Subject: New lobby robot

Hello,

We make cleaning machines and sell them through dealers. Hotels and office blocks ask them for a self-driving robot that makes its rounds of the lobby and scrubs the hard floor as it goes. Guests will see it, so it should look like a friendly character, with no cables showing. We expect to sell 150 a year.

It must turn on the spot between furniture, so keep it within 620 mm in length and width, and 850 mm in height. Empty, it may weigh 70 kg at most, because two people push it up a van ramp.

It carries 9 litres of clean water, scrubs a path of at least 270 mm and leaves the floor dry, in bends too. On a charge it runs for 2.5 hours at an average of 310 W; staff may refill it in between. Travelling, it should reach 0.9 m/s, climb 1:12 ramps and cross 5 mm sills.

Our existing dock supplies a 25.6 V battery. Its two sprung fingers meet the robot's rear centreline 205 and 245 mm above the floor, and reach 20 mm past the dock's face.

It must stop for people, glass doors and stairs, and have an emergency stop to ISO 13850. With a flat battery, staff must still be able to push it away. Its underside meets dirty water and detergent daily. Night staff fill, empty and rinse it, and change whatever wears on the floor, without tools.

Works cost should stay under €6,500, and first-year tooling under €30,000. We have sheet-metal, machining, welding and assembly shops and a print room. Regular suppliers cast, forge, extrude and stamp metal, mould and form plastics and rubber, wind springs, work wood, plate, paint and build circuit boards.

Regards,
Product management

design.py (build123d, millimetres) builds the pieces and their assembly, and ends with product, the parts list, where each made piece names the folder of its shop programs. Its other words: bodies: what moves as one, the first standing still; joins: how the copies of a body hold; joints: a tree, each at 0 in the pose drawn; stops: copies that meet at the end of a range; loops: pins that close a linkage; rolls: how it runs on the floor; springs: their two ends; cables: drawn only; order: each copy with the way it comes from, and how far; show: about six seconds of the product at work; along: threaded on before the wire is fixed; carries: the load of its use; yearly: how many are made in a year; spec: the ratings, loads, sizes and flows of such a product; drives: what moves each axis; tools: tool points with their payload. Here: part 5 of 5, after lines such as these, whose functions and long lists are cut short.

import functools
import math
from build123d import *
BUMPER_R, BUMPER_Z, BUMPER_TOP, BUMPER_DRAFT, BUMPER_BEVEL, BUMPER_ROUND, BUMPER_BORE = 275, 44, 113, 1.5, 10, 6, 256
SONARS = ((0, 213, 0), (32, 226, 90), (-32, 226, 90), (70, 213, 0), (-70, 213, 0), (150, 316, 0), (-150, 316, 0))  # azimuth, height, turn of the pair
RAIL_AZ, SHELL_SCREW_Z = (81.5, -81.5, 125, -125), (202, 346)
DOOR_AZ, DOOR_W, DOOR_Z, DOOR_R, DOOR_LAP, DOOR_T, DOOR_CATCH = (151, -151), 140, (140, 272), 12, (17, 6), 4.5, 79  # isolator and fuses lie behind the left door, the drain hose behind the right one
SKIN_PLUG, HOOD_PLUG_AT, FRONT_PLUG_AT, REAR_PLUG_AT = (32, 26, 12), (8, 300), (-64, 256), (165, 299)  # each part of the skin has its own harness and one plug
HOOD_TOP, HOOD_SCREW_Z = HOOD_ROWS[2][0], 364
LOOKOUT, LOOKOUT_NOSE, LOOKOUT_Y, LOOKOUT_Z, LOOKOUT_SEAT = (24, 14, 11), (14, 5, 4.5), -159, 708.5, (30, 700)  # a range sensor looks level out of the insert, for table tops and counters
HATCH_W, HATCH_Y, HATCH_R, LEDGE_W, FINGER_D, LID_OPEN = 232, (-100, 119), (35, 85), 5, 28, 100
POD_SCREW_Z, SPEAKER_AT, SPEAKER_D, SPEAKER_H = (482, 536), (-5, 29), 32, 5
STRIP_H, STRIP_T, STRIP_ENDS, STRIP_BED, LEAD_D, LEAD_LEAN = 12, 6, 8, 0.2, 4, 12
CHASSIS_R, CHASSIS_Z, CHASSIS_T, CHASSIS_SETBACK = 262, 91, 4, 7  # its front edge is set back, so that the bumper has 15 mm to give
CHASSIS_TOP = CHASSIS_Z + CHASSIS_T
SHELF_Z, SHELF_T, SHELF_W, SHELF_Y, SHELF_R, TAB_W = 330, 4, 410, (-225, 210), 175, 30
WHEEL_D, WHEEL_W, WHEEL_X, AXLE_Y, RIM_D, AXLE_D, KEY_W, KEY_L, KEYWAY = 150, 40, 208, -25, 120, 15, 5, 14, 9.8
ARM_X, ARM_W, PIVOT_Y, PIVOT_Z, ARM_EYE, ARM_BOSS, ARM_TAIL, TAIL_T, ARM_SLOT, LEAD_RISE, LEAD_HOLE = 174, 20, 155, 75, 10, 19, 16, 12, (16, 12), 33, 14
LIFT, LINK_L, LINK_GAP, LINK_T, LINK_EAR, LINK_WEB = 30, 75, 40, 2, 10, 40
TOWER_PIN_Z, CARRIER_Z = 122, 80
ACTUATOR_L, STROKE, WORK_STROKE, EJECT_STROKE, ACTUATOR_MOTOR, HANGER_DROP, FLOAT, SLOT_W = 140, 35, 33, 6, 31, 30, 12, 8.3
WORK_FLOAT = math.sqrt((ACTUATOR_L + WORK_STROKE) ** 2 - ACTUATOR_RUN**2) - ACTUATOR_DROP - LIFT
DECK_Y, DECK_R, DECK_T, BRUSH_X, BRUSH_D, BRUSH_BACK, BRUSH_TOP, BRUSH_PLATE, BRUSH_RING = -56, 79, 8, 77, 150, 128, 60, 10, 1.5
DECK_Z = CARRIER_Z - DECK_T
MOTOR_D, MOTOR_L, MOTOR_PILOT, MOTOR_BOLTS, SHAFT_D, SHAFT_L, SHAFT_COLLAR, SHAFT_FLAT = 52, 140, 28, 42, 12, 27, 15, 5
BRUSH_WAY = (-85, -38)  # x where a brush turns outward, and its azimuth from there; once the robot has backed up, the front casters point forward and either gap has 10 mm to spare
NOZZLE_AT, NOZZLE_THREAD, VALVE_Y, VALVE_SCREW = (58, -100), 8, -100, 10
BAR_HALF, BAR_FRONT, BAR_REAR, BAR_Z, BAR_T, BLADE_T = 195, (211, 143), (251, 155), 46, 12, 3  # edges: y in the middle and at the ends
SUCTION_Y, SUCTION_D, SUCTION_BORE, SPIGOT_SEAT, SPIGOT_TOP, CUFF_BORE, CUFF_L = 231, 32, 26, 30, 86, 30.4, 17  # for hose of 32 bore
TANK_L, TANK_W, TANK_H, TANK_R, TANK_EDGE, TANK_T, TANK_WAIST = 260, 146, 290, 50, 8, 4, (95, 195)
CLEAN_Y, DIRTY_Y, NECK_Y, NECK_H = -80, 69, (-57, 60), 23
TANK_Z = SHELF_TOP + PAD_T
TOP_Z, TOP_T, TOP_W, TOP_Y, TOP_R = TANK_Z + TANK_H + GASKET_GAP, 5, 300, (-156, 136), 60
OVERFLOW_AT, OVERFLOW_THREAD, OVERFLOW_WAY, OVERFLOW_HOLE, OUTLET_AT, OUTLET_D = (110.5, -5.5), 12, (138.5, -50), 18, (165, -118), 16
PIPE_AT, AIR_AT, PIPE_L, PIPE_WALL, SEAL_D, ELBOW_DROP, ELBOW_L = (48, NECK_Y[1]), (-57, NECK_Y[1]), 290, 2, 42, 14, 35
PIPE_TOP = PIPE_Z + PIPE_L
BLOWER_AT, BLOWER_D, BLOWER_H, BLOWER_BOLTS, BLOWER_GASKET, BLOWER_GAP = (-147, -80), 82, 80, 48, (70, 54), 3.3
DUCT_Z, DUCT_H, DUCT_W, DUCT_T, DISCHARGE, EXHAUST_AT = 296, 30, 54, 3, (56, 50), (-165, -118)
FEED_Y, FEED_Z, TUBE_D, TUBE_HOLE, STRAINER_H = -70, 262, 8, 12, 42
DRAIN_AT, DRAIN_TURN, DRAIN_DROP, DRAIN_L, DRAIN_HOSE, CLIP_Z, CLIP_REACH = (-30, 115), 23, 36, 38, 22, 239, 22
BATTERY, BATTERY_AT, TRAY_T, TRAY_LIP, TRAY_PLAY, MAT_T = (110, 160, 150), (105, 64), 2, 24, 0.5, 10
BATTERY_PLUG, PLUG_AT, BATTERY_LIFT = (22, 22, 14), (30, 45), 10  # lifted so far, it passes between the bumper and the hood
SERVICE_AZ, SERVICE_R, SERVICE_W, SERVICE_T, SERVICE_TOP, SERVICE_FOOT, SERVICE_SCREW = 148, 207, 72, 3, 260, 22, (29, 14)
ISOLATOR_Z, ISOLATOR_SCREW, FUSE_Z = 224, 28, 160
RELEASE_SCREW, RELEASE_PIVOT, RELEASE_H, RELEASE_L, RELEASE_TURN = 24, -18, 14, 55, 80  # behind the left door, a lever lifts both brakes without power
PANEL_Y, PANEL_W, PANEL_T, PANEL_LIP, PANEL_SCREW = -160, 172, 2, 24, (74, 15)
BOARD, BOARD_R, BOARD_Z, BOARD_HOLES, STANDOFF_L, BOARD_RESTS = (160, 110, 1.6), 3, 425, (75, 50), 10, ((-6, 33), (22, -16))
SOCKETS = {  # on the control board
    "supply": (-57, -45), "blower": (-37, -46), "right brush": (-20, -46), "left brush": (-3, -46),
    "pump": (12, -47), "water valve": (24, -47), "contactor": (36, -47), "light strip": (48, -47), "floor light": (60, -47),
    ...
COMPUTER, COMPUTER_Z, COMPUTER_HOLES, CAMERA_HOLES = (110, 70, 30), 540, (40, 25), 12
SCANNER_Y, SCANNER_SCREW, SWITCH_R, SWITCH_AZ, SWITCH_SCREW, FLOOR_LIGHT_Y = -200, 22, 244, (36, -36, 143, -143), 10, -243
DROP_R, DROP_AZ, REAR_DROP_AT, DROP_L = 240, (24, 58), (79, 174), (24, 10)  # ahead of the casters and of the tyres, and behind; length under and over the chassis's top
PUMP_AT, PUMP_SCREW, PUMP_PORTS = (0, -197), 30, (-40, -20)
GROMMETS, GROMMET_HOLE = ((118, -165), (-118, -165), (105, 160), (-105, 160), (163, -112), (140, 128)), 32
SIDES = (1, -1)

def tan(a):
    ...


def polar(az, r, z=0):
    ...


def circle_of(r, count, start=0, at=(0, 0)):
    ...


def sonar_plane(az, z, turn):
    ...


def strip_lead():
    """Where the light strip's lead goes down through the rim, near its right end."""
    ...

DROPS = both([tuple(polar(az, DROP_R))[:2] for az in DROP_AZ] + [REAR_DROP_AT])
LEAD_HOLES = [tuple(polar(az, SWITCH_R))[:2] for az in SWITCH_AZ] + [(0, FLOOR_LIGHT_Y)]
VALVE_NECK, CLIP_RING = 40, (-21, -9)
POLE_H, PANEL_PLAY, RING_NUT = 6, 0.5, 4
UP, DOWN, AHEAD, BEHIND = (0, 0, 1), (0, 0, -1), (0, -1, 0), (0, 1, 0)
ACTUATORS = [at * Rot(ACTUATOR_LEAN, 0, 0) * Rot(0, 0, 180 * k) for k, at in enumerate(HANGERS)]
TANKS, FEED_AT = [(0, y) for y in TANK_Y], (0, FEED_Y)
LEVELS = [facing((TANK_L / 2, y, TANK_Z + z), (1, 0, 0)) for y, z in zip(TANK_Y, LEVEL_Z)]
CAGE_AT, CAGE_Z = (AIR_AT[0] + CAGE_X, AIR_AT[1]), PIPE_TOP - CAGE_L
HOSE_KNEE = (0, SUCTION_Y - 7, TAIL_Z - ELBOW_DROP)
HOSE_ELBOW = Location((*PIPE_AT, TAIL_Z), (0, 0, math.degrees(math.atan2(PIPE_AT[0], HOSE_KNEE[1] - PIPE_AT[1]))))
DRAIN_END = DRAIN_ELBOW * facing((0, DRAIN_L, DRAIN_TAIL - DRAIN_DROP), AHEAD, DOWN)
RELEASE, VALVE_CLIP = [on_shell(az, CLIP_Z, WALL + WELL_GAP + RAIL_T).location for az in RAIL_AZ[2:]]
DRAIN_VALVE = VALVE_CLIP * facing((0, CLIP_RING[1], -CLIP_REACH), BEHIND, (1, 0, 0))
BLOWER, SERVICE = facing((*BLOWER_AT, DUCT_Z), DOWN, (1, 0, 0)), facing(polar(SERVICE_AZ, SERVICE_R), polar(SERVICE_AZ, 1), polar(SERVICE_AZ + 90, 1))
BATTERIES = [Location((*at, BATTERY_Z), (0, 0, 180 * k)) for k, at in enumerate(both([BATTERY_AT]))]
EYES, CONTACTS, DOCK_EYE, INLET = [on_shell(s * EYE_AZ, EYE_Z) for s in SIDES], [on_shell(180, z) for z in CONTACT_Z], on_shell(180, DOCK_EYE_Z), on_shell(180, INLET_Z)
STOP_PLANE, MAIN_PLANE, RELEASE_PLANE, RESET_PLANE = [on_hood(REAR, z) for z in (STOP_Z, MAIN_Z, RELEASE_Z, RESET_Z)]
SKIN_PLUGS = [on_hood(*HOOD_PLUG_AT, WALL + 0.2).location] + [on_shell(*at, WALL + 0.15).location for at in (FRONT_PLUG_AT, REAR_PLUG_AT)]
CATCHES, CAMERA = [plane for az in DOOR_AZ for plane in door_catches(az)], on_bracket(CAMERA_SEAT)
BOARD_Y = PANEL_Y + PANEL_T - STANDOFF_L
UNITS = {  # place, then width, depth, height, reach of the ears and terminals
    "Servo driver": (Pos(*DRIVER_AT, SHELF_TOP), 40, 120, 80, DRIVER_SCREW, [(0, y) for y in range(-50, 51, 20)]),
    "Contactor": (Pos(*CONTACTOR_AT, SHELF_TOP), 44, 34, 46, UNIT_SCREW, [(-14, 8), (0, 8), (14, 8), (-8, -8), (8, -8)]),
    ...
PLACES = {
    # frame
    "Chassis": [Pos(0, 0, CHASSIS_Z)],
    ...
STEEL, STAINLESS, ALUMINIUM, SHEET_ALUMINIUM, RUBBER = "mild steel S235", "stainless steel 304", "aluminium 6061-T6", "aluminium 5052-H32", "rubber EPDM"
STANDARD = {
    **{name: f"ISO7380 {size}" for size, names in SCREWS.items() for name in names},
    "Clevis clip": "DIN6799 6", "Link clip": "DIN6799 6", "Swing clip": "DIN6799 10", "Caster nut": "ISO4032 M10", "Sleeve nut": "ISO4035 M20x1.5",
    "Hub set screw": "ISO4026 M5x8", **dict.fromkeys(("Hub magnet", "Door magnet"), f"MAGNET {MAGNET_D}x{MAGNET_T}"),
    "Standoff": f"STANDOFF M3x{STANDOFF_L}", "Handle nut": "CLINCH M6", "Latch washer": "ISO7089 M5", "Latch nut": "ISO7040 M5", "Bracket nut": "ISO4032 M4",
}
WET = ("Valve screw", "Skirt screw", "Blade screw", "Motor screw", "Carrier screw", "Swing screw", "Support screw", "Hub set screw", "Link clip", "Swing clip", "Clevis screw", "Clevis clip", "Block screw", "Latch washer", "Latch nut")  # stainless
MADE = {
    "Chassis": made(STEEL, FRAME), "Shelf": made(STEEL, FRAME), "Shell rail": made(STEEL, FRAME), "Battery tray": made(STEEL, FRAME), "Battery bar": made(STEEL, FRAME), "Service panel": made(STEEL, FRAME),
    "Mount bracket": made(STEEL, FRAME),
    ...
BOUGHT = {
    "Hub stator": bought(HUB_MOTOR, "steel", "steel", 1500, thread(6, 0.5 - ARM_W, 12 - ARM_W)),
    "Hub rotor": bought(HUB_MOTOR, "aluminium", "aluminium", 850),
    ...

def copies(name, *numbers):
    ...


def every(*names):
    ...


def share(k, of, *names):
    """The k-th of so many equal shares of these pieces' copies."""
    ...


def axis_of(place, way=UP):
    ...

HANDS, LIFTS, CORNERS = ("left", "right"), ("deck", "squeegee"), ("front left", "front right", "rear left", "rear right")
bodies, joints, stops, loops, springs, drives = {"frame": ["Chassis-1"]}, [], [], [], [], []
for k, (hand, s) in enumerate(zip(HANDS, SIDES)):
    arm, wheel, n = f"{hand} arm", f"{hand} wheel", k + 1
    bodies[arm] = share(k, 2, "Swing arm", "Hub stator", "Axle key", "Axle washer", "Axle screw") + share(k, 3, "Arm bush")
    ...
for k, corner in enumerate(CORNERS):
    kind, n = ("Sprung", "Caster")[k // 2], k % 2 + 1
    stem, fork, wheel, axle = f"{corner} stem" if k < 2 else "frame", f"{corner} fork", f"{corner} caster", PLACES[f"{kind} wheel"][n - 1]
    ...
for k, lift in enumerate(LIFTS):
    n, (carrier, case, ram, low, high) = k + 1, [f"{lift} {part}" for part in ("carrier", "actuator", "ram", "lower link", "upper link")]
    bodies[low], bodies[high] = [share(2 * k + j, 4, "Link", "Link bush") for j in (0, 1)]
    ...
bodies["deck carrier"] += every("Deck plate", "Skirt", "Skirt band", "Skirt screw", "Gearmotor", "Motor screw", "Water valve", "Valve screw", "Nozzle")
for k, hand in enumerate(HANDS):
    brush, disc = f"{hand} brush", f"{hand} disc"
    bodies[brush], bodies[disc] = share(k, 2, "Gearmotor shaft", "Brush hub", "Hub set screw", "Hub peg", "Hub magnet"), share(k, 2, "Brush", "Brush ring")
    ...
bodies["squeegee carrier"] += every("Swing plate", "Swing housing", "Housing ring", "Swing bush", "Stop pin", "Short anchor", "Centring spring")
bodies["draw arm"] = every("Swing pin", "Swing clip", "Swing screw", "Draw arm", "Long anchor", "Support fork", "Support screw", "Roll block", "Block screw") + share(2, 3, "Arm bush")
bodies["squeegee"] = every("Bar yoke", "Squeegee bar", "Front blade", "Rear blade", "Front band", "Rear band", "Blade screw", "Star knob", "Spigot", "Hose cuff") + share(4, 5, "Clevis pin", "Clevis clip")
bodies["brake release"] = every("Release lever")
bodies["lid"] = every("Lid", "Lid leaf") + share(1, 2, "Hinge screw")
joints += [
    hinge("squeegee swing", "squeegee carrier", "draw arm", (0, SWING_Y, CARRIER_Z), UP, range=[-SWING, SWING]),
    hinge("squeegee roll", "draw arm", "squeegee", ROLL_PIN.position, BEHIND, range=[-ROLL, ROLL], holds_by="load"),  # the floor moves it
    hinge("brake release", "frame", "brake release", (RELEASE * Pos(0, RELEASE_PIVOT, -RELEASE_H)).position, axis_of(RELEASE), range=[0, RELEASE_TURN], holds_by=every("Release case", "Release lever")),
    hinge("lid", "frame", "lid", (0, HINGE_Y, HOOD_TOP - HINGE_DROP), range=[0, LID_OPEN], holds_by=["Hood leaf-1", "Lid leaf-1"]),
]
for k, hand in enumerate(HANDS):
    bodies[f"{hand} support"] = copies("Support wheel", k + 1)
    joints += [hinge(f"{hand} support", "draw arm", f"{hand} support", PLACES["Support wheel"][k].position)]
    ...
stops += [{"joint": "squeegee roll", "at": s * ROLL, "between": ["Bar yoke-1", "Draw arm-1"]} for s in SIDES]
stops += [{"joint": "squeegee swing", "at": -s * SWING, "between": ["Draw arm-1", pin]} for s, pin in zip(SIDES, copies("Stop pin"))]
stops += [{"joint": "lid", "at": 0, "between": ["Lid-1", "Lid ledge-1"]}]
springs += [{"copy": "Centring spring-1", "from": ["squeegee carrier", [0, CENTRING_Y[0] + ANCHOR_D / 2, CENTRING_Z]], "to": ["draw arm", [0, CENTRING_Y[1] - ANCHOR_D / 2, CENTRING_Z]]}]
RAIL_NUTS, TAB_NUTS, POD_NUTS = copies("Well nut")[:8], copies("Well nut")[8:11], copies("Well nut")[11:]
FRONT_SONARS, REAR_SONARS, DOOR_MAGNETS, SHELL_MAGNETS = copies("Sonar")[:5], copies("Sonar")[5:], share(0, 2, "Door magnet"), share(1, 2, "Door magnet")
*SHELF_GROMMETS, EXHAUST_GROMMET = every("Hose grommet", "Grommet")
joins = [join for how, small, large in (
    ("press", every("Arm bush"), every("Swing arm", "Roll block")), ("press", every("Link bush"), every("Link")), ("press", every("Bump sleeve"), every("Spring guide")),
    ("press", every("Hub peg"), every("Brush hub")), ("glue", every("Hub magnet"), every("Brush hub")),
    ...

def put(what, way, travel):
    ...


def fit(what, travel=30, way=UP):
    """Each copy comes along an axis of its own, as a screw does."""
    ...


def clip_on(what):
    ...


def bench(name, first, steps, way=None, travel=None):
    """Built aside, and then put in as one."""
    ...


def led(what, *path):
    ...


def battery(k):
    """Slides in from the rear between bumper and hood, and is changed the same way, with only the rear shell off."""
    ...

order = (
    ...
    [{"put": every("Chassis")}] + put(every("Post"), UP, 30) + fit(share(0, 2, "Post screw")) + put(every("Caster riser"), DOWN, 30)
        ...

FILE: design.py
    + bench("shelf", every("Shelf"), put(every("Hanger cheek", "Pump"), DOWN, 20) + put(every("Tie post", "Tank pad") + SHELF_GROMMETS, UP, 30)
            + fit(every("Hanger screw", "Pump screw") + share(0, 2, "Tie screw") + TAB_NUTS)
            + bench("duct", every("Air duct"), put(every("Pipe seal"), UP, 20) + put(every("Blower gasket"), DOWN, 20), DOWN, 40) + fit(every("Blower")) + fit(every("Blower screw"), 90), UP, 140)
    + fit(share(1, 2, "Post screw")) + fit(copies("Clevis pin", 3, 4), 40, DOWN) + clip_on(copies("Clevis clip", 3, 4))
    + put(every(*UNITS), UP, 40) + fit(every("Unit screw"))
    + bench("clean tank", every("Clean tank"), fit(["Fitting seal-1", "Tube seal-1"], 20, DOWN) + fit(["Level switch-1"], 70) + put(every("Strainer"), UP, 320), UP, 320)
    + bench("dirty tank", every("Dirty tank"), fit(["Fitting seal-2"], 30, DOWN) + fit(["Level switch-2"], 70)
            + bench("drain", every("Drain fitting"), put(every("Drain gasket"), DOWN, 40)) + led(["@drain"], (0, 0, 40), (0, PIPE_AT[1] - DRAIN_AT[1], 0), (0, 0, 300)) + fit(every("Drain nut"))
            + put(every("Connector gasket"), DOWN, 20) + put(every("Tank connector"), DOWN, 40) + put(every("Connector nut"), UP, 330) + put(every("Standpipe"), UP, 330), UP, 350)
    + bench("suction elbow", every("Hose elbow"), put(every("Elbow clamp"), UP, 30)) + led(["@suction elbow"], (0, 0, -20), (0, 220, 0))
    + bench("drain elbow", every("Drain elbow"), fit(every("Drain cuff"), 30, DOWN) + fit(every("Drain clamp"), 30, DOWN)) + led(["@drain elbow"], (0, 0, -20), (0, 160, 0))
    + led(every("Drain valve"), Vector(axis_of(DRAIN_VALVE)) * 45, polar(RAIL_AZ[3] - 90, 50), polar(DOOR_AZ[1], 100))
    + put(every("Bumper"), UP, 700) + fit(share(1, 2, "Mount screw") + RAIL_NUTS)
    + bench("top plate", every("Top plate"), put(every("Tank gasket", "Neck seal"), DOWN, 20) + put(every("Well"), UP, 20) + fit(every("Hose tail", "Lid post", "Handle nut")), UP, 60)
    + fit(share(1, 2, "Tie screw")) + put(every("Debris basket", "Tank cap"), UP, 180)
    + bench("float", every("Float cage"), put(every("Float ball"), DOWN, 50) + put(every("Demister"), DOWN, 60), UP, 200)
    + bench("tank lid", every("Tank lid"), put(every("Lid gasket"), DOWN, 90), UP, 170) + fit(every("Lid latch"), 90) + fit(every("Latch washer"), 90) + fit(every("Latch nut"), 90)
    + bench("panel", every("Panel"), put(every("Standoff"), BEHIND, 40) + put(every("Board support", "Computer"), AHEAD, 30) + fit(every("Computer screw"))
            + bench("camera", every("Camera bracket"), fit(every("Camera")) + fit(every("Camera screw")), AHEAD, 50) + fit(every("Bracket screw")) + fit(every("Bracket nut")))
    + led(["@panel"], (0, 0, 5), (0, -150, 0)) + fit(every("Panel screw")) + put(every("Control board"), AHEAD, 120) + fit(every("Board screw"))
    + bench("hood", every("Hood"), put(every("Rim seal"), UP, 470) + put(every("Lid ledge"), DOWN, 470) + put(every("Top insert"), UP, 50) + led(every("Lookout"), (0, 20, 0), (0, 0, -450))
            + [step for hand, s in zip(HANDS, SIDES) for step in led(every(f"{hand.title()} trap"), (-s * 40, 0, 0), (0, 0, -440))]
            + fit(every("Port window", "Stop button", "Main switch", "Brake switch", "Reset button", "Speaker") + POD_NUTS, 50) + fit(every("Button nut", "Switch nut") + ["Skin plug-1"], 45, DOWN)
            + [step for k in (0, 1) for step in put(share(k, 2, "Hood leaf", "Lid leaf"), DOWN, 20)] + put(every("Lid"), UP, 20) + fit(every("Hinge screw")), UP, 460)
    + fit(every("Hood screw")) + fit(every("Handle"), 40) + fit(every("Handle screw"), 90)
    + bench("front shell", every("Front shell"), put(every("Scanner window"), BEHIND, 240) + put(every("Left cheek", "Right cheek"), BEHIND, 150) + fit(every("Window end"), 30)
            + fit(FRONT_SONARS + ["Skin plug-2"], 30, DOWN) + fit(every("Eye")) + fit(copies("Eye nut", 1, 2), 30, DOWN) + put(every("Light strip"), UP, 150), AHEAD, 270)
    + battery(0) + battery(1) + bench("service panel", every("Service panel"), fit(every("Isolator", "Fuse block")) + fit(copies("Service screw")[2:], 50))
    + led(["@service panel"], (0, 0, 22), polar(SERVICE_AZ, 100)) + fit(copies("Service screw", 1, 2))
    + bench("rear shell", every("Rear shell"), fit(every("Charging contact", "Charging socket", "Dock camera") + SHELL_MAGNETS) + fit(every("Contact nut") + REAR_SONARS + ["Eye nut-3", "Eye nut-4", "Skin plug-3"], 30, DOWN), BEHIND, 320)
    + fit(every("Shell screw")) + [step for k, az in enumerate(DOOR_AZ) for step in bench(f"{HANDS[k]} door", share(k, 2, "Door"), fit(share(k, 4, "Door magnet"), 20, DOWN), polar(az, 1), 40)]
    + [step for hand, s in zip(HANDS, SIDES) for step in put(every(f"{hand.title()} pod"), (s, 0, 0), 100)] + fit(every("Pod screw"))
    + [step for k, s in enumerate(SIDES) for step in led(share(k, 2, "Brush", "Brush ring"), (0, 0, -LIFT), (BRUSH_WAY[0] - s * BRUSH_X, 0, 0), polar(BRUSH_WAY[1], 320))]
)


# ---------------------------------------------------------------- cables and hoses
BEND_RADIUS, RED, DARK, SIGNAL, TUBE, HOSE = 3.6, "#b3261e rubber", "black rubber", "#6b6e73 rubber", "#cfd8dc rubber", "#8d9296 rubber"


def cable(d, finish, *corners, bend=BEND_RADIUS):
    """Runs from corner to corner, bent round at each by so many diameters. A corner that moves names its body last."""
    on, points = [c[3] if len(c) > 3 else "frame" for c in corners], [Vector(*c[:3]) for c in corners]
    legs = [(b - a).normalized() for a, b in zip(points, points[1:])]
    through = [(on[0], points[0], legs[0])]
    for body, point, before, after in zip(on[1:], points[1:], legs, legs[1:]):
        short = bend * d * tan(before.get_angle(after) / 2)
        through += [(body, point - before * short, before), (body, point + after * short, after)]
    return {"d": d, "finish": finish, "through": [[body, [round(v, 2) for v in point], [round(v, 4) for v in way]] for body, point, way in through + [(on[-1], points[-1], legs[-1])]]}


def twin(*corners):
    """Two single wires side by side."""
    return [cable(1.6, core, *[tuple(Vector(c) + Vector(0.5, 0.8, 0.3) * s) for c in corners]) for core, s in zip((RED, DARK), SIDES)]


def spot(place, *local):
    return tuple((place * Pos(*local)).position)


def pole(unit, k, z):
    """From a unit's terminal up to the height z."""
    place, _, _, high, _, poles = UNITS[unit]
    x, y, top = spot(place, *poles[k], high + POLE_H)
    return [(x, y, top), (x, y, z)]


def beside_unit(half, z, out):
    """From a terminal in the side of the isolator or the fuse block."""
    return [spot(SERVICE, half + math.copysign(reach, half), z, 12) for reach in (0, out)]


def plug(name, out=20, aside=0):
    x, y = SOCKETS[name]
    return [(x + aside, BOARD_Y - BOARD[2] - reach, BOARD_Z + y) for reach in (0, out)]


def port(side, row, up, out=20):
    """From one of the computer's sockets."""
    return [(side * (COMPUTER[0] / 2 + 3 + reach), PANEL_Y - 12, COMPUTER_Z + 16 * row + up) for reach in (0, out)]


def skin(k, end, across, out, depth=SKIN_PLUG[2] / 2):
    """From the plug of the hood, the front or the rear shell: end 1 is the skin's side of it, and -1 the frame's."""
    return [spot(SKIN_PLUGS[k], across, end * (SKIN_PLUG[1] / 2 + reach), -depth) for reach in (0, out)]


def drop(grommet, k, *heights):
    """Through the k-th of eight places round a grommet's middle, which is the ninth."""
    x, y = (circle_of(9, 8, 0, GROMMETS[grommet]) + [GROMMETS[grommet]])[k]
    return [(x, y, z) for z in heights]


def from_side(plane, x, y, z, out=14):
    """From a terminal on the side of a panel switch or a sensor."""
    return [spot(plane.location, x * k, y * k, z) for k in (1, 1 + out / math.hypot(x, y))]


def from_back(plane, across):
    return [spot(plane.location, across, 0, z) for z in (-16, -32)]


def battery_lead(k, end, side, out):
    """From a battery's plug, outward or inward: end 1 is its plus, and -1 its minus."""
    return [spot(BATTERIES[k], PLUG_AT[0] + side * (BATTERY_PLUG[0] / 2 + reach), end * PLUG_AT[1], BATTERY[2] + BATTERY_PLUG[2] / 2) for reach in (0, out)]


def release_cable(k, out):
    return [spot(RELEASE, -12 - reach, RELEASE_PIVOT - 4 * SIDES[k], -RELEASE_H / 2) for reach in (0, out)]


def hub_lead(k, aside):
    """Through an arm, where the motor's cable and the brake's lie side by side."""
    s, arm, y, z = SIDES[k], f"{HANDS[k]} arm", AXLE_Y + aside, WHEEL_D / 2 + LEAD_RISE
    return [(s * 137, y, z + 50, arm), (s * 137, y, z, arm), (s * (ARM_X + ARM_W / 2 + 1), y, z, arm)]


def brush_lead(k):
    return [(SIDES[k] * BRUSH_X, DECK_Y, CARRIER_Z + MOTOR_L + 8 + rise, "deck carrier") for rise in (30, 0)]


def actuator_lead(k):
    return [(*spot(ACTUATORS[k], ACTUATOR_MOTOR, -SIDES[k] * out, -70), f"{LIFTS[k]} actuator") for out in (42, 15)]


def switch_lead(k):
    return [(*LEAD_HOLES[k], z) for z in (CHASSIS_TOP + 12, CHASSIS_Z)]


def drop_lead(k, az, out=16):
    """From a drop sensor's angled plug."""
    return [tuple(Vector(*DROPS[k], CHASSIS_TOP + DROP_L[1] - 4) + polar(az, 6 + reach)) for reach in (0, out)]


def speaker_lead(k):
    return [spot(PLACES["Speaker"][k], 0, 0, -z) for z in (SPEAKER_H, SPEAKER_H + 15)]


def level_lead(k, up):
    x, y, z = LEVELS[k].position
    way = [(152, -122, 450 + up)] if k == 0 else [(152, -122, 500 + up), (156, -40, 560 + up)]
    return [*plug(("clean level", "dirty level")[k], 33 - 7 * k + up, -up), (104, -178 - up, 480 + 12 * k + up), *way, (x + 22, y, z + up), (x + 10, y, z + up)]


SONAR_CHAIN = [sonar_plane(*SONARS[4]), EYES[1], sonar_plane(*SONARS[2]), sonar_plane(*SONARS[0]), sonar_plane(*SONARS[1]), EYES[0], sonar_plane(*SONARS[3])]
REAR_CHAIN = [sonar_plane(*sonar) for sonar in SONARS[5:]]
VALVE_Z, PUMP_Z, FEED_TOP = CARRIER_Z + 24, SHELF_Z - 58, TANK_Z + FEED_Z
PUMP_IN, PUMP_OUT = [(x, PUMP_AT[1]) for x in PUMP_PORTS]
# Rails
#   Battery, 25.6 V, 40 Ah: two packs in series, each with its protection; to the isolator, the fuse block and the ground bus. The dock, or a portable charger in the socket, charges it through the diode, which keeps both inlets dead, and the 20 A fuse.
#     All its current passes the shunt in the ground bus, whose counter reports the charge to the board over CAN, and is fed by that cable. At 15 % the robot raises both lifts and goes to its dock.
#   Drives, 25.6 V, 40 A: 40 A fuse, contactor. It feeds the servo driver (25 A peak) and the board's power stages (16 A); each of the board's loads has a fuse of its own there.
#   Control, 25.6 V, 5 A: 5 A fuse, main switch. It feeds the converter, the board's logic and lights, the servo driver's logic through the board, and through the stop button the contactor's coil. It stays on in a stop.
#   Brake release, 25.6 V, 3 A: 3 A fuse and the brake switch, which lifts both brakes while it is held, whatever stop button, main switch and contactor do. With no power, the release lever lifts them by two Bowden cables.
#   Computer, 12 V, 4 A: converter. The computer feeds scanner, cameras, lookout and speakers.
#   Logic, 5 V, 0.5 A and 3.3 V: on the control board, for its controller, CAN and the sensors.
# Drivers and inputs
#   Hub motors, with their Hall sensors, encoders and brakes: servo driver, one hybrid cable each; one five-core cable from the board brings it CAN, its logic supply and the run line.
#   Brush motors (3 A), blower (6 A, with its own fan), pump, water valve, light strip, floor light: a switch on the board and a two-core cable each. One brush is wired the other way round.
#   Actuators (0.8 A), with their potentiometers: a bridge and an input on the board and a five-core cable each.
#   Bumper switches: an input on the board and a cable each. Drop sensors: three inputs, each with two in series. Level switches: an input and a pair of wires each. Sonars: two CAN and 5 V chains from the board.
#   Protective stop: a bumper or a drop makes the board let go of the run line. The driver, which keeps its power, brakes within 10 ms; pump, valve and brushes stop.
#     The board then allows motion only away from what tripped, and the robot backs off and goes on by itself.
#   Emergency stop: the button's first channel is in the contactor coil's live lead, and a switch on the board in its return.
#     The board opens that on the second channel, a silent computer or wheels that still turn 0.7 s after a protective stop, and closes it only on the reset button.
#   Full dirty tank or empty clean one: the level switch stops pump and valve; the squeegee picks up what lies on the floor, and then the blower stops.
#   Speed: 1.05 m/s only where the depth camera sees a metre of floor, and scanner, sonars and lookout a way that is clear to the robot's full height; 0.2 m/s at most elsewhere, and 0.1 m/s in reverse.
#     On a damp floor these two stop in 11 and 5 mm, against 13 and 6 mm that the bumper has left when it trips, and 50 and 67 mm by which the drop sensors lead the casters.
# A cable of several cores is drawn as one, without its plugs, lugs, boots, ties and hose clips
cables = [
    # battery and drives
    cable(6, RED, *battery_lead(0, -1, -1, 54), (50, 84, 264), (-50, 84, 264), *battery_lead(1, 1, -1, 54)[::-1]),
    cable(6, RED, *battery_lead(0, 1, 1, 25), *beside_unit(-22, ISOLATOR_Z, 42)[::-1]),
    cable(6, RED, *beside_unit(22, ISOLATOR_Z, 23), *beside_unit(20, FUSE_Z, 25)[::-1]),
    cable(6, DARK, *battery_lead(1, -1, -1, 30), (-90, 150, 272), *drop(3, 4, 296, 385), *pole("Ground bus", 4, 385)[::-1]),
    cable(6, RED, *beside_unit(-20, FUSE_Z + 10, 30), (146, 152, 262), *drop(5, 2, 300, 465), (100, 166, 465), (-105, 156, 445), (-160, 108, 445), *pole("Contactor", 0, 445)[::-1]),
    cable(6, RED, *pole("Contactor", 1, 455), (-152, 108, 455), (-105, 166, 455), (105, 166, 445), (141, 124, 445), *pole("Servo driver", 4, 448)[::-1]),
    cable(6, DARK, *pole("Ground bus", 0, 428), (100, 146, 428), (152, 108, 432), *pole("Servo driver", 5, 450)[::-1]),
    cable(4.5, RED, *pole("Contactor", 2, 420), (-156, -122, 420), (-124, -184, 400), *plug("supply", 24, -3.6)[::-1]),
    cable(4.5, DARK, *pole("Ground bus", 3, 404), (-100, 162, 420), (-154, 108, 432), (-164, -122, 432), (-116, -190, 412), *plug("supply", 31, 3.6)[::-1]),
    cable(4, RED, *skin(2, -1, -11, 24, 2.5), *drop(2, 0, 268, 376), *pole("Charge diode", 0, 376)[::-1]),
    cable(4, RED, *pole("Charge diode", 1, 374), *drop(2, 7, 412, 290), (140, 149, 215), *beside_unit(-20, FUSE_Z, 22)[::-1]),
    cable(4, RED, *skin(2, -1, -11, 26, 9.5), *drop(2, 1, 282, 372), (93, 191, 386), (50, 198, 392), *pole("Charge diode", 2, 392)[::-1]),
    cable(4, DARK, *skin(2, -1, -4, 24), *drop(2, 4, 296, 380), (32, 156, 380), *pole("Ground bus", 1, 380)[::-1]),
    cable(7, DARK, *pole("Servo driver", 0, 447), *drop(4, 7, 444, 250), (150, -30, 210), *hub_lead(0, 2)),
    cable(7, DARK, *pole("Servo driver", 1, 462), *drop(4, 3, 462, 252), (100, -32, 252), (-90, -28, 252), (-130, -36, 215), *hub_lead(1, 2)),
    # Bowden cables from the release lever to both brakes
    cable(4, DARK, *release_cable(0, 40), (196, 10, 200), (168, -34, 196), *hub_lead(0, -4)),
    cable(4, DARK, *release_cable(1, 44), (196, 10, 232), (150, -42, 272), (60, -40, 272), (-70, -38, 268), (-137, -46, 235), *hub_lead(1, -4)),
    # from the frame to the hood's plug
    cable(3.5, RED, *beside_unit(-20, FUSE_Z - 10, 50), (210, 62, 276), *skin(0, -1, 12, 40)[::-1]),
    cable(2.5, RED, *skin(0, -1, 7, 29), (184, 150, 270), *drop(5, 7, 286, 480), (100, 160, 480), (-100, 160, 480), (-156, 105, 480), *pole("Converter", 0, 480)[::-1]),
    cable(2.5, RED, *skin(0, -1, 2, 32), (172, 136, 276), *drop(5, 0, 295, 486), (100, 160, 486), (-100, 160, 486), (-156, 105, 486), *pole("Contactor", 3, 486)[::-1]),
    cable(3, DARK, *skin(0, -1, -2, 30), *drop(4, 4, 256, 461), *pole("Servo driver", 3, 482)[::-1]),
    cable(3.5, SIGNAL, *skin(0, -1, -7, 28), (190, -92, 272), *drop(0, 3, 274, 362), (100, -185, 385), *plug("hood", 18)[::-1]),
    cable(3, SIGNAL, *skin(0, -1, -12, 24), *drop(4, 5, 300, 464), *port(1, -1, 0, 32)[::-1]),
    cable(3, SIGNAL, *skin(0, -1, -9.5, 14, 9.5), *drop(4, 8, 286, 500), *port(1, -1, 5, 44)[::-1]),
    # the hood's harness
    cable(3, SIGNAL, *skin(0, 1, -9.5, 36, 9.5), (192, -4, 420), (164, -40, 650), (120, -130, 690), *[(LOOKOUT[0] / 2 + out, LOOKOUT_Y + 9, LOOKOUT_Z - 5) for out in (24, 0)]),
    cable(3, DARK, *skin(0, 1, 12, 40), (170, 85, 500), (92, 150, 580), (30, 165, 600), (30, 160, 650), *from_side(MAIN_PLANE, -9.5, 0, -16)[::-1]),
    cable(3.5, SIGNAL, *skin(0, 1, 7, 10), (172, 0, 520), (152, 90, 652), *from_side(STOP_PLANE, -11, 0, -16, 30)[::-1]),
    cable(2.5, RED, from_side(MAIN_PLANE, 0, 9.5, -22)[0], from_side(STOP_PLANE, 0, -11, -22)[0]),
    cable(3, DARK, *skin(0, 1, 2, 28), (174, 85, 505), (90, 158, 570), *from_side(RELEASE_PLANE, -9.5, 0, -14, 20)[::-1]),
    *twin(*skin(0, 1, -2, 26), (196, 56, 448), (150, 130, 496), (90, 168, 522), *from_side(RESET_PLANE, -9.5, 0, -14, 20)[::-1]),
    *twin(*skin(0, 1, -12, 40), (198, -8, 470), *speaker_lead(0)[::-1]),
    *twin(*skin(0, 1, -7, 70), (165, 87, 488), (91, 152, 524), (0, 180, 525), (-90, 160, 520), (-170, 80, 510), *speaker_lead(1)[::-1]),
    # control supply
    cable(2.5, DARK, *pole("Contactor", 4, 400), (-160, -125, 400), (-105, -204, 360), (20, -205, 360), *plug("contactor", 29)[::-1]),
    cable(2.5, DARK, *pole("Converter", 1, 412), (-151, 108, 412), (-100, 156, 412), *pole("Ground bus", 2, 412)[::-1]),
    cable(4, DARK, *pole("Converter", 2, 480), (-150, -122, 526), *port(-1, -1, 4, 32)[::-1]),
    # from the board to motors, valve and lights
    cable(5, DARK, *plug("left brush", 28), *drop(0, 4, 344, 253), *brush_lead(0)),
    cable(5, DARK, *plug("right brush", 38), *drop(1, 0, 360, 290), (-75, -154, 265), *brush_lead(1)),
    cable(5, DARK, *plug("deck lift", 22), (104, -192, 410), *drop(0, 2, 376, 288), (104, -118, 240), *actuator_lead(0)),
    cable(5, DARK, *plug("squeegee lift", 22), (104, -185, 428), *drop(0, 1, 396, 240), (108, -40, 240), (40, -24, 225), *actuator_lead(1)),
    cable(4.5, DARK, *plug("blower", 42), *drop(1, 1, 375, 192), *[spot(BLOWER, 0, out, BLOWER_H + 2.5) for out in (30, 5)]),
    cable(3, DARK, *plug("pump", 22), *drop(0, 5, 352, SHELF_Z - 24), (70, PUMP_AT[1], SHELF_Z - 24), (48, PUMP_AT[1], SHELF_Z - 24)),
    cable(3, DARK, *plug("water valve", 18), *drop(0, 0, 400, 190), (70, -112, 175), (34, VALVE_Y, CARRIER_Z + 47, "deck carrier"), (13, VALVE_Y, CARRIER_Z + 47, "deck carrier")),
    cable(2.5, DARK, *plug("light strip", 30), (6, -194, 361), *drop(1, 3, 362, 197), *skin(1, -1, 8, 41)[::-1]),
    cable(2.5, DARK, *plug("floor light", 42), *drop(1, 7, 350, 290), (-114, -185, 250), (-100, -208, 160), (-40, FLOOR_LIGHT_Y, 107), *switch_lead(4)),
    # signals
    cable(3, SIGNAL, *plug("computer"), (-94, -158, 510), *port(-1, 1, -4, 28)[::-1]),
    cable(3, SIGNAL, *plug("charge counter", 34), (-118, -182, 478), (-147, -124, 510), (-150, 104, 510), (-100, 166, 500), (-58, 178, 440), *[spot(UNITS["Ground bus"][0], 7, 38 + out, 10) for out in (20, 0)]),
    cable(4, SIGNAL, *plug("driver", 38), (112, -181, 489), (160, -112, 476), *pole("Servo driver", 2, 476)[::-1]),
    cable(4, SIGNAL, *port(-1, 1, 4, 45), *drop(1, 2, 520, CHASSIS_TOP + 22), (-10, SCANNER_Y + 32.5, CHASSIS_TOP + 22)),
    cable(3, SIGNAL, *port(1, 1, 4, 14), (72, -176, 620), *from_side(CAMERA, 18, 0, 7, 16)[::-1]),
    cable(3, SIGNAL, *port(1, 1, -4, 30), (150, -122, 545), (156, 98, 508), *drop(2, 2, 503, 282), *skin(2, -1, 4, 36)[::-1]),
    cable(3, SIGNAL, *plug("sonars", 26), *drop(1, 4, 446, 195), *skin(1, -1, -8, 45)[::-1]),
    cable(3, SIGNAL, *plug("rear sonars", 24), (108, -164, 465), (148, -130, 492), (163, 103, 496), *drop(2, 6, 469, 297), *skin(2, -1, 11, 36)[::-1]),
    *[cable(1.6, core, *level_lead(k, s * 1.2)) for k in (0, 1) for core, s in zip((RED, DARK), SIDES)],
    cable(3, SIGNAL, *plug("left drop", 22), *drop(0, 6, 455, 120), *drop_lead(0, 170)[::-1]),
    cable(3, SIGNAL, *plug("right drop", 22), *drop(1, 6, 455, 120), *drop_lead(1, -170)[::-1]),
    cable(3, SIGNAL, *drop_lead(0, 125), (160, -155, 101), *drop_lead(2, -45)[::-1]),
    cable(3, SIGNAL, *drop_lead(1, -125), (-160, -155, 101), *drop_lead(3, 45)[::-1]),
    cable(3, SIGNAL, *plug("rear drop", 28), (122, -184, 455), (154, -125, 484), (154, 96, 490), *drop(2, 5, 484, 296), (40, 166, 280), (40, 160, 130), *drop_lead(4, -60, 28)[::-1]),
    cable(3, SIGNAL, *drop_lead(4, -105), *drop_lead(5, 105)[::-1]),
    cable(2.5, SIGNAL, *plug("left front bumper", 18), *drop(0, 7, 462, 125), *switch_lead(0)),
    cable(2.5, SIGNAL, *plug("right front bumper", 18), *drop(1, 5, 460, 125), *switch_lead(1)),
    cable(2.5, SIGNAL, *plug("left rear bumper", 14), (112, -176, 470), *drop(4, 6, 425, 280), (200, 70, 180), (182, 150, 130), (168, 172, 107), *switch_lead(2)),
    cable(2.5, SIGNAL, *plug("right rear bumper", 14), (-112, -176, 470), (-158, -120, 470), (-158, 105, 470), *drop(3, 2, 460, 296), (-168, 150, 280), (-168, 172, 107), *switch_lead(3)),
    # the harnesses of both shells
    cable(2.5, DARK, *skin(1, 1, 8, 14), (-237, -78, 387), *[spot(strip_lead().location, 0, 0, z) for z in (-14, STRIP_BED)]),
    cable(3, SIGNAL, *from_side(Plane(SKIN_PLUGS[1]), -SKIN_PLUG[0] / 2, 6, -9, 56), *from_back(SONAR_CHAIN[0], -4)[::-1]),
    *[cable(3, SIGNAL, *from_back(a, 4), *from_back(b, -4)[::-1]) for a, b in zip(SONAR_CHAIN, SONAR_CHAIN[1:])],
    cable(4, RED, *skin(2, 1, 11, 16, 3.5), (23, 238, 328), *from_side(CONTACTS[1], -8, 0, -9, 16)[::-1]),
    cable(4, DARK, *skin(2, 1, 4, 24), (30, 244, 336), *from_side(CONTACTS[0], -8, 0, -9, 24)[::-1]),
    cable(4, RED, *skin(2, 1, 11, 44, 10), *from_side(INLET, -11, 0, -15)[::-1]),
    cable(4, DARK, *from_side(INLET, 11, 0, -13, 18), *from_side(CONTACTS[0], 8, 0, -9, 21)[::-1]),
    cable(3, SIGNAL, *skin(2, 1, -4, 24), *from_side(DOCK_EYE, -11, 0, -12, 30)[::-1]),
    cable(3, SIGNAL, *skin(2, 1, -11, 14), *from_side(REAR_CHAIN[0], 10, 10, -10)[::-1]),
    cable(3, SIGNAL, *from_side(REAR_CHAIN[0], 0, 20, -10, 55), (60, 236, 392), (-60, 236, 392), *from_side(REAR_CHAIN[1], 0, 20, -10, 55)[::-1]),
    # clean water, in tube of 6 bore; the strainer comes up through the filler on it
    cable(TUBE_D, TUBE, (*FEED_AT, TANK_Z + TANK_T + STRAINER_H), (*FEED_AT, FEED_TOP), (-157, FEED_Y, FEED_TOP), (-171, -122, 496), *drop(1, 8, 426, 226), (*PUMP_IN, 226), (*PUMP_IN, PUMP_Z)),
    cable(TUBE_D, TUBE, (*PUMP_OUT, PUMP_Z), (*PUMP_OUT, 205), (30, -160, 190), (0, VALVE_Y, 183, "deck carrier"), (0, VALVE_Y, CARRIER_Z + 70, "deck carrier")),
    *[cable(TUBE_D, TUBE, (s * 26, VALVE_Y, VALVE_Z, "deck carrier"), (s * (NOZZLE_AT[0] - 16), VALVE_Y, VALVE_Z, "deck carrier")) for s in SIDES],
    # the well's overflow, and the drain hose, which is taken out through the right door to a bucket or a gully
    cable(14, HOSE, (*OVERFLOW_AT, TOP_Z - 22), (*OVERFLOW_AT, 560), (141, -30, 480), (*OVERFLOW_WAY, 410), (*OVERFLOW_WAY, 266), (*OUTLET_AT, 140), (*OUTLET_AT, CHASSIS_TOP + 16)),
    cable(DRAIN_HOSE, HOSE, *[spot(DRAIN_END, 0, 0, -out) for out in (0, 69)], (-73, 220, 121), *[spot(DRAIN_VALVE, 0, 0, -VALVE_NECK - out) for out in (71, 0)], bend=3.1),
    # suction: a concertina hose of polyurethane on a wire coil, 380 mm long at rest; the lowered and swung squeegee takes 355, and the raised one folds it to 310
    # exhaust: the blower's wet air goes down its own hose, and out under the chassis
    cable(36, "#3a3c40 rubber", (0, SUCTION_Y, SPIGOT_TOP, "squeegee"), HOSE_KNEE, spot(HOSE_ELBOW, 0, ELBOW_L, -ELBOW_DROP), bend=3.2),
    cable(28, "#3a3c40 rubber", *[spot(BLOWER, 0, DISCHARGE[0], DISCHARGE[1] + out) for out in (0, 20)], (*EXHAUST_AT, 163), (*EXHAUST_AT, CHASSIS_Z - 6)),
]

product = {
    "name": "Indoor service robot",
    "yearly": 150,
    "pieces": {
        **{name: {"folder": name.lower().replace(" ", "_"), **piece} for name, piece in MADE.items()},
        **{name: {"bought": size, **({"material": STAINLESS, "finish": "stainless steel"} if name in WET else {})} for name, size in STANDARD.items()},
        **BOUGHT,
    },
    "bodies": bodies,
    "joins": joins,
    "joints": joints,
    "stops": stops,
    "loops": loops,
    "springs": springs,
    "drives": drives,
    "rolls": {"along": list(AHEAD), "wheels": [[f"{hand} wheel", tyre] for hand, tyre in zip(HANDS, copies("Tyre"))] + [[f"{corner} caster", wheel] for corner, wheel in zip(CORNERS, every("Sprung wheel", "Caster wheel"))]},
    "tools": [{"on": "Clean tank-1", "at": [0, CLEAN_Y, TANK_Z + TANK_H / 2], "payload_kg": 9}],
    "carries": [{"on": [tank], "newtons": 90} for tank in every("Clean tank", "Dirty tank")],
    "cables": cables,
    "order": order,
    "show": [
        {"light": True, "move": {f"{lift} {joint}": value for lift in LIFTS for joint, value in (("lift", WORK_STROKE), ("float.slide", WORK_FLOAT))}, "seconds": 1.2},
        {"move": {"roll": 300, "left brush": 720, "right brush": -720, "squeegee swing": 10}, "seconds": 1.5, "steady": True},
        {"move": {"roll": 600, "left brush": 1440, "right brush": -1440, "squeegee swing": 0}, "seconds": 1.5, "steady": True},
        {"move": {f"{lift} {joint}": 0 for lift in LIFTS for joint in ("lift", "float.slide")}, "seconds": 1},
        {"move": {"lid": LID_OPEN}, "seconds": 1},
    ],
    "spec": {
        "size": [2 * BUMPER_R, 2 * BUMPER_R, HOOD_TOP], "grams": 60000, "volts": 25.6, "watts": 310, "run_hours": 2.5,
        "flows": [
            {"of": "water", "bar": 0.5, "in": [*FEED_AT, TANK_Z + TANK_T + STRAINER_H - 10], "out": [*NOZZLE_AT, DECK_Z + 2], "bore": 2.5},
            # the air passes the demister's open cells between these two
            {"of": "air", "bar": 0.1, "in": [0, SUCTION_Y, BAR_Z + 5], "out": [*PIPE_AT, PIPE_TOP - 5], "bore": 12},
            {"of": "air", "bar": 0.1, "in": [*CAGE_AT, PIPE_TOP + 1], "out": list(spot(BLOWER, 0, DISCHARGE[0], DISCHARGE[1] - 4)), "bore": 12},
        ],
    },
}
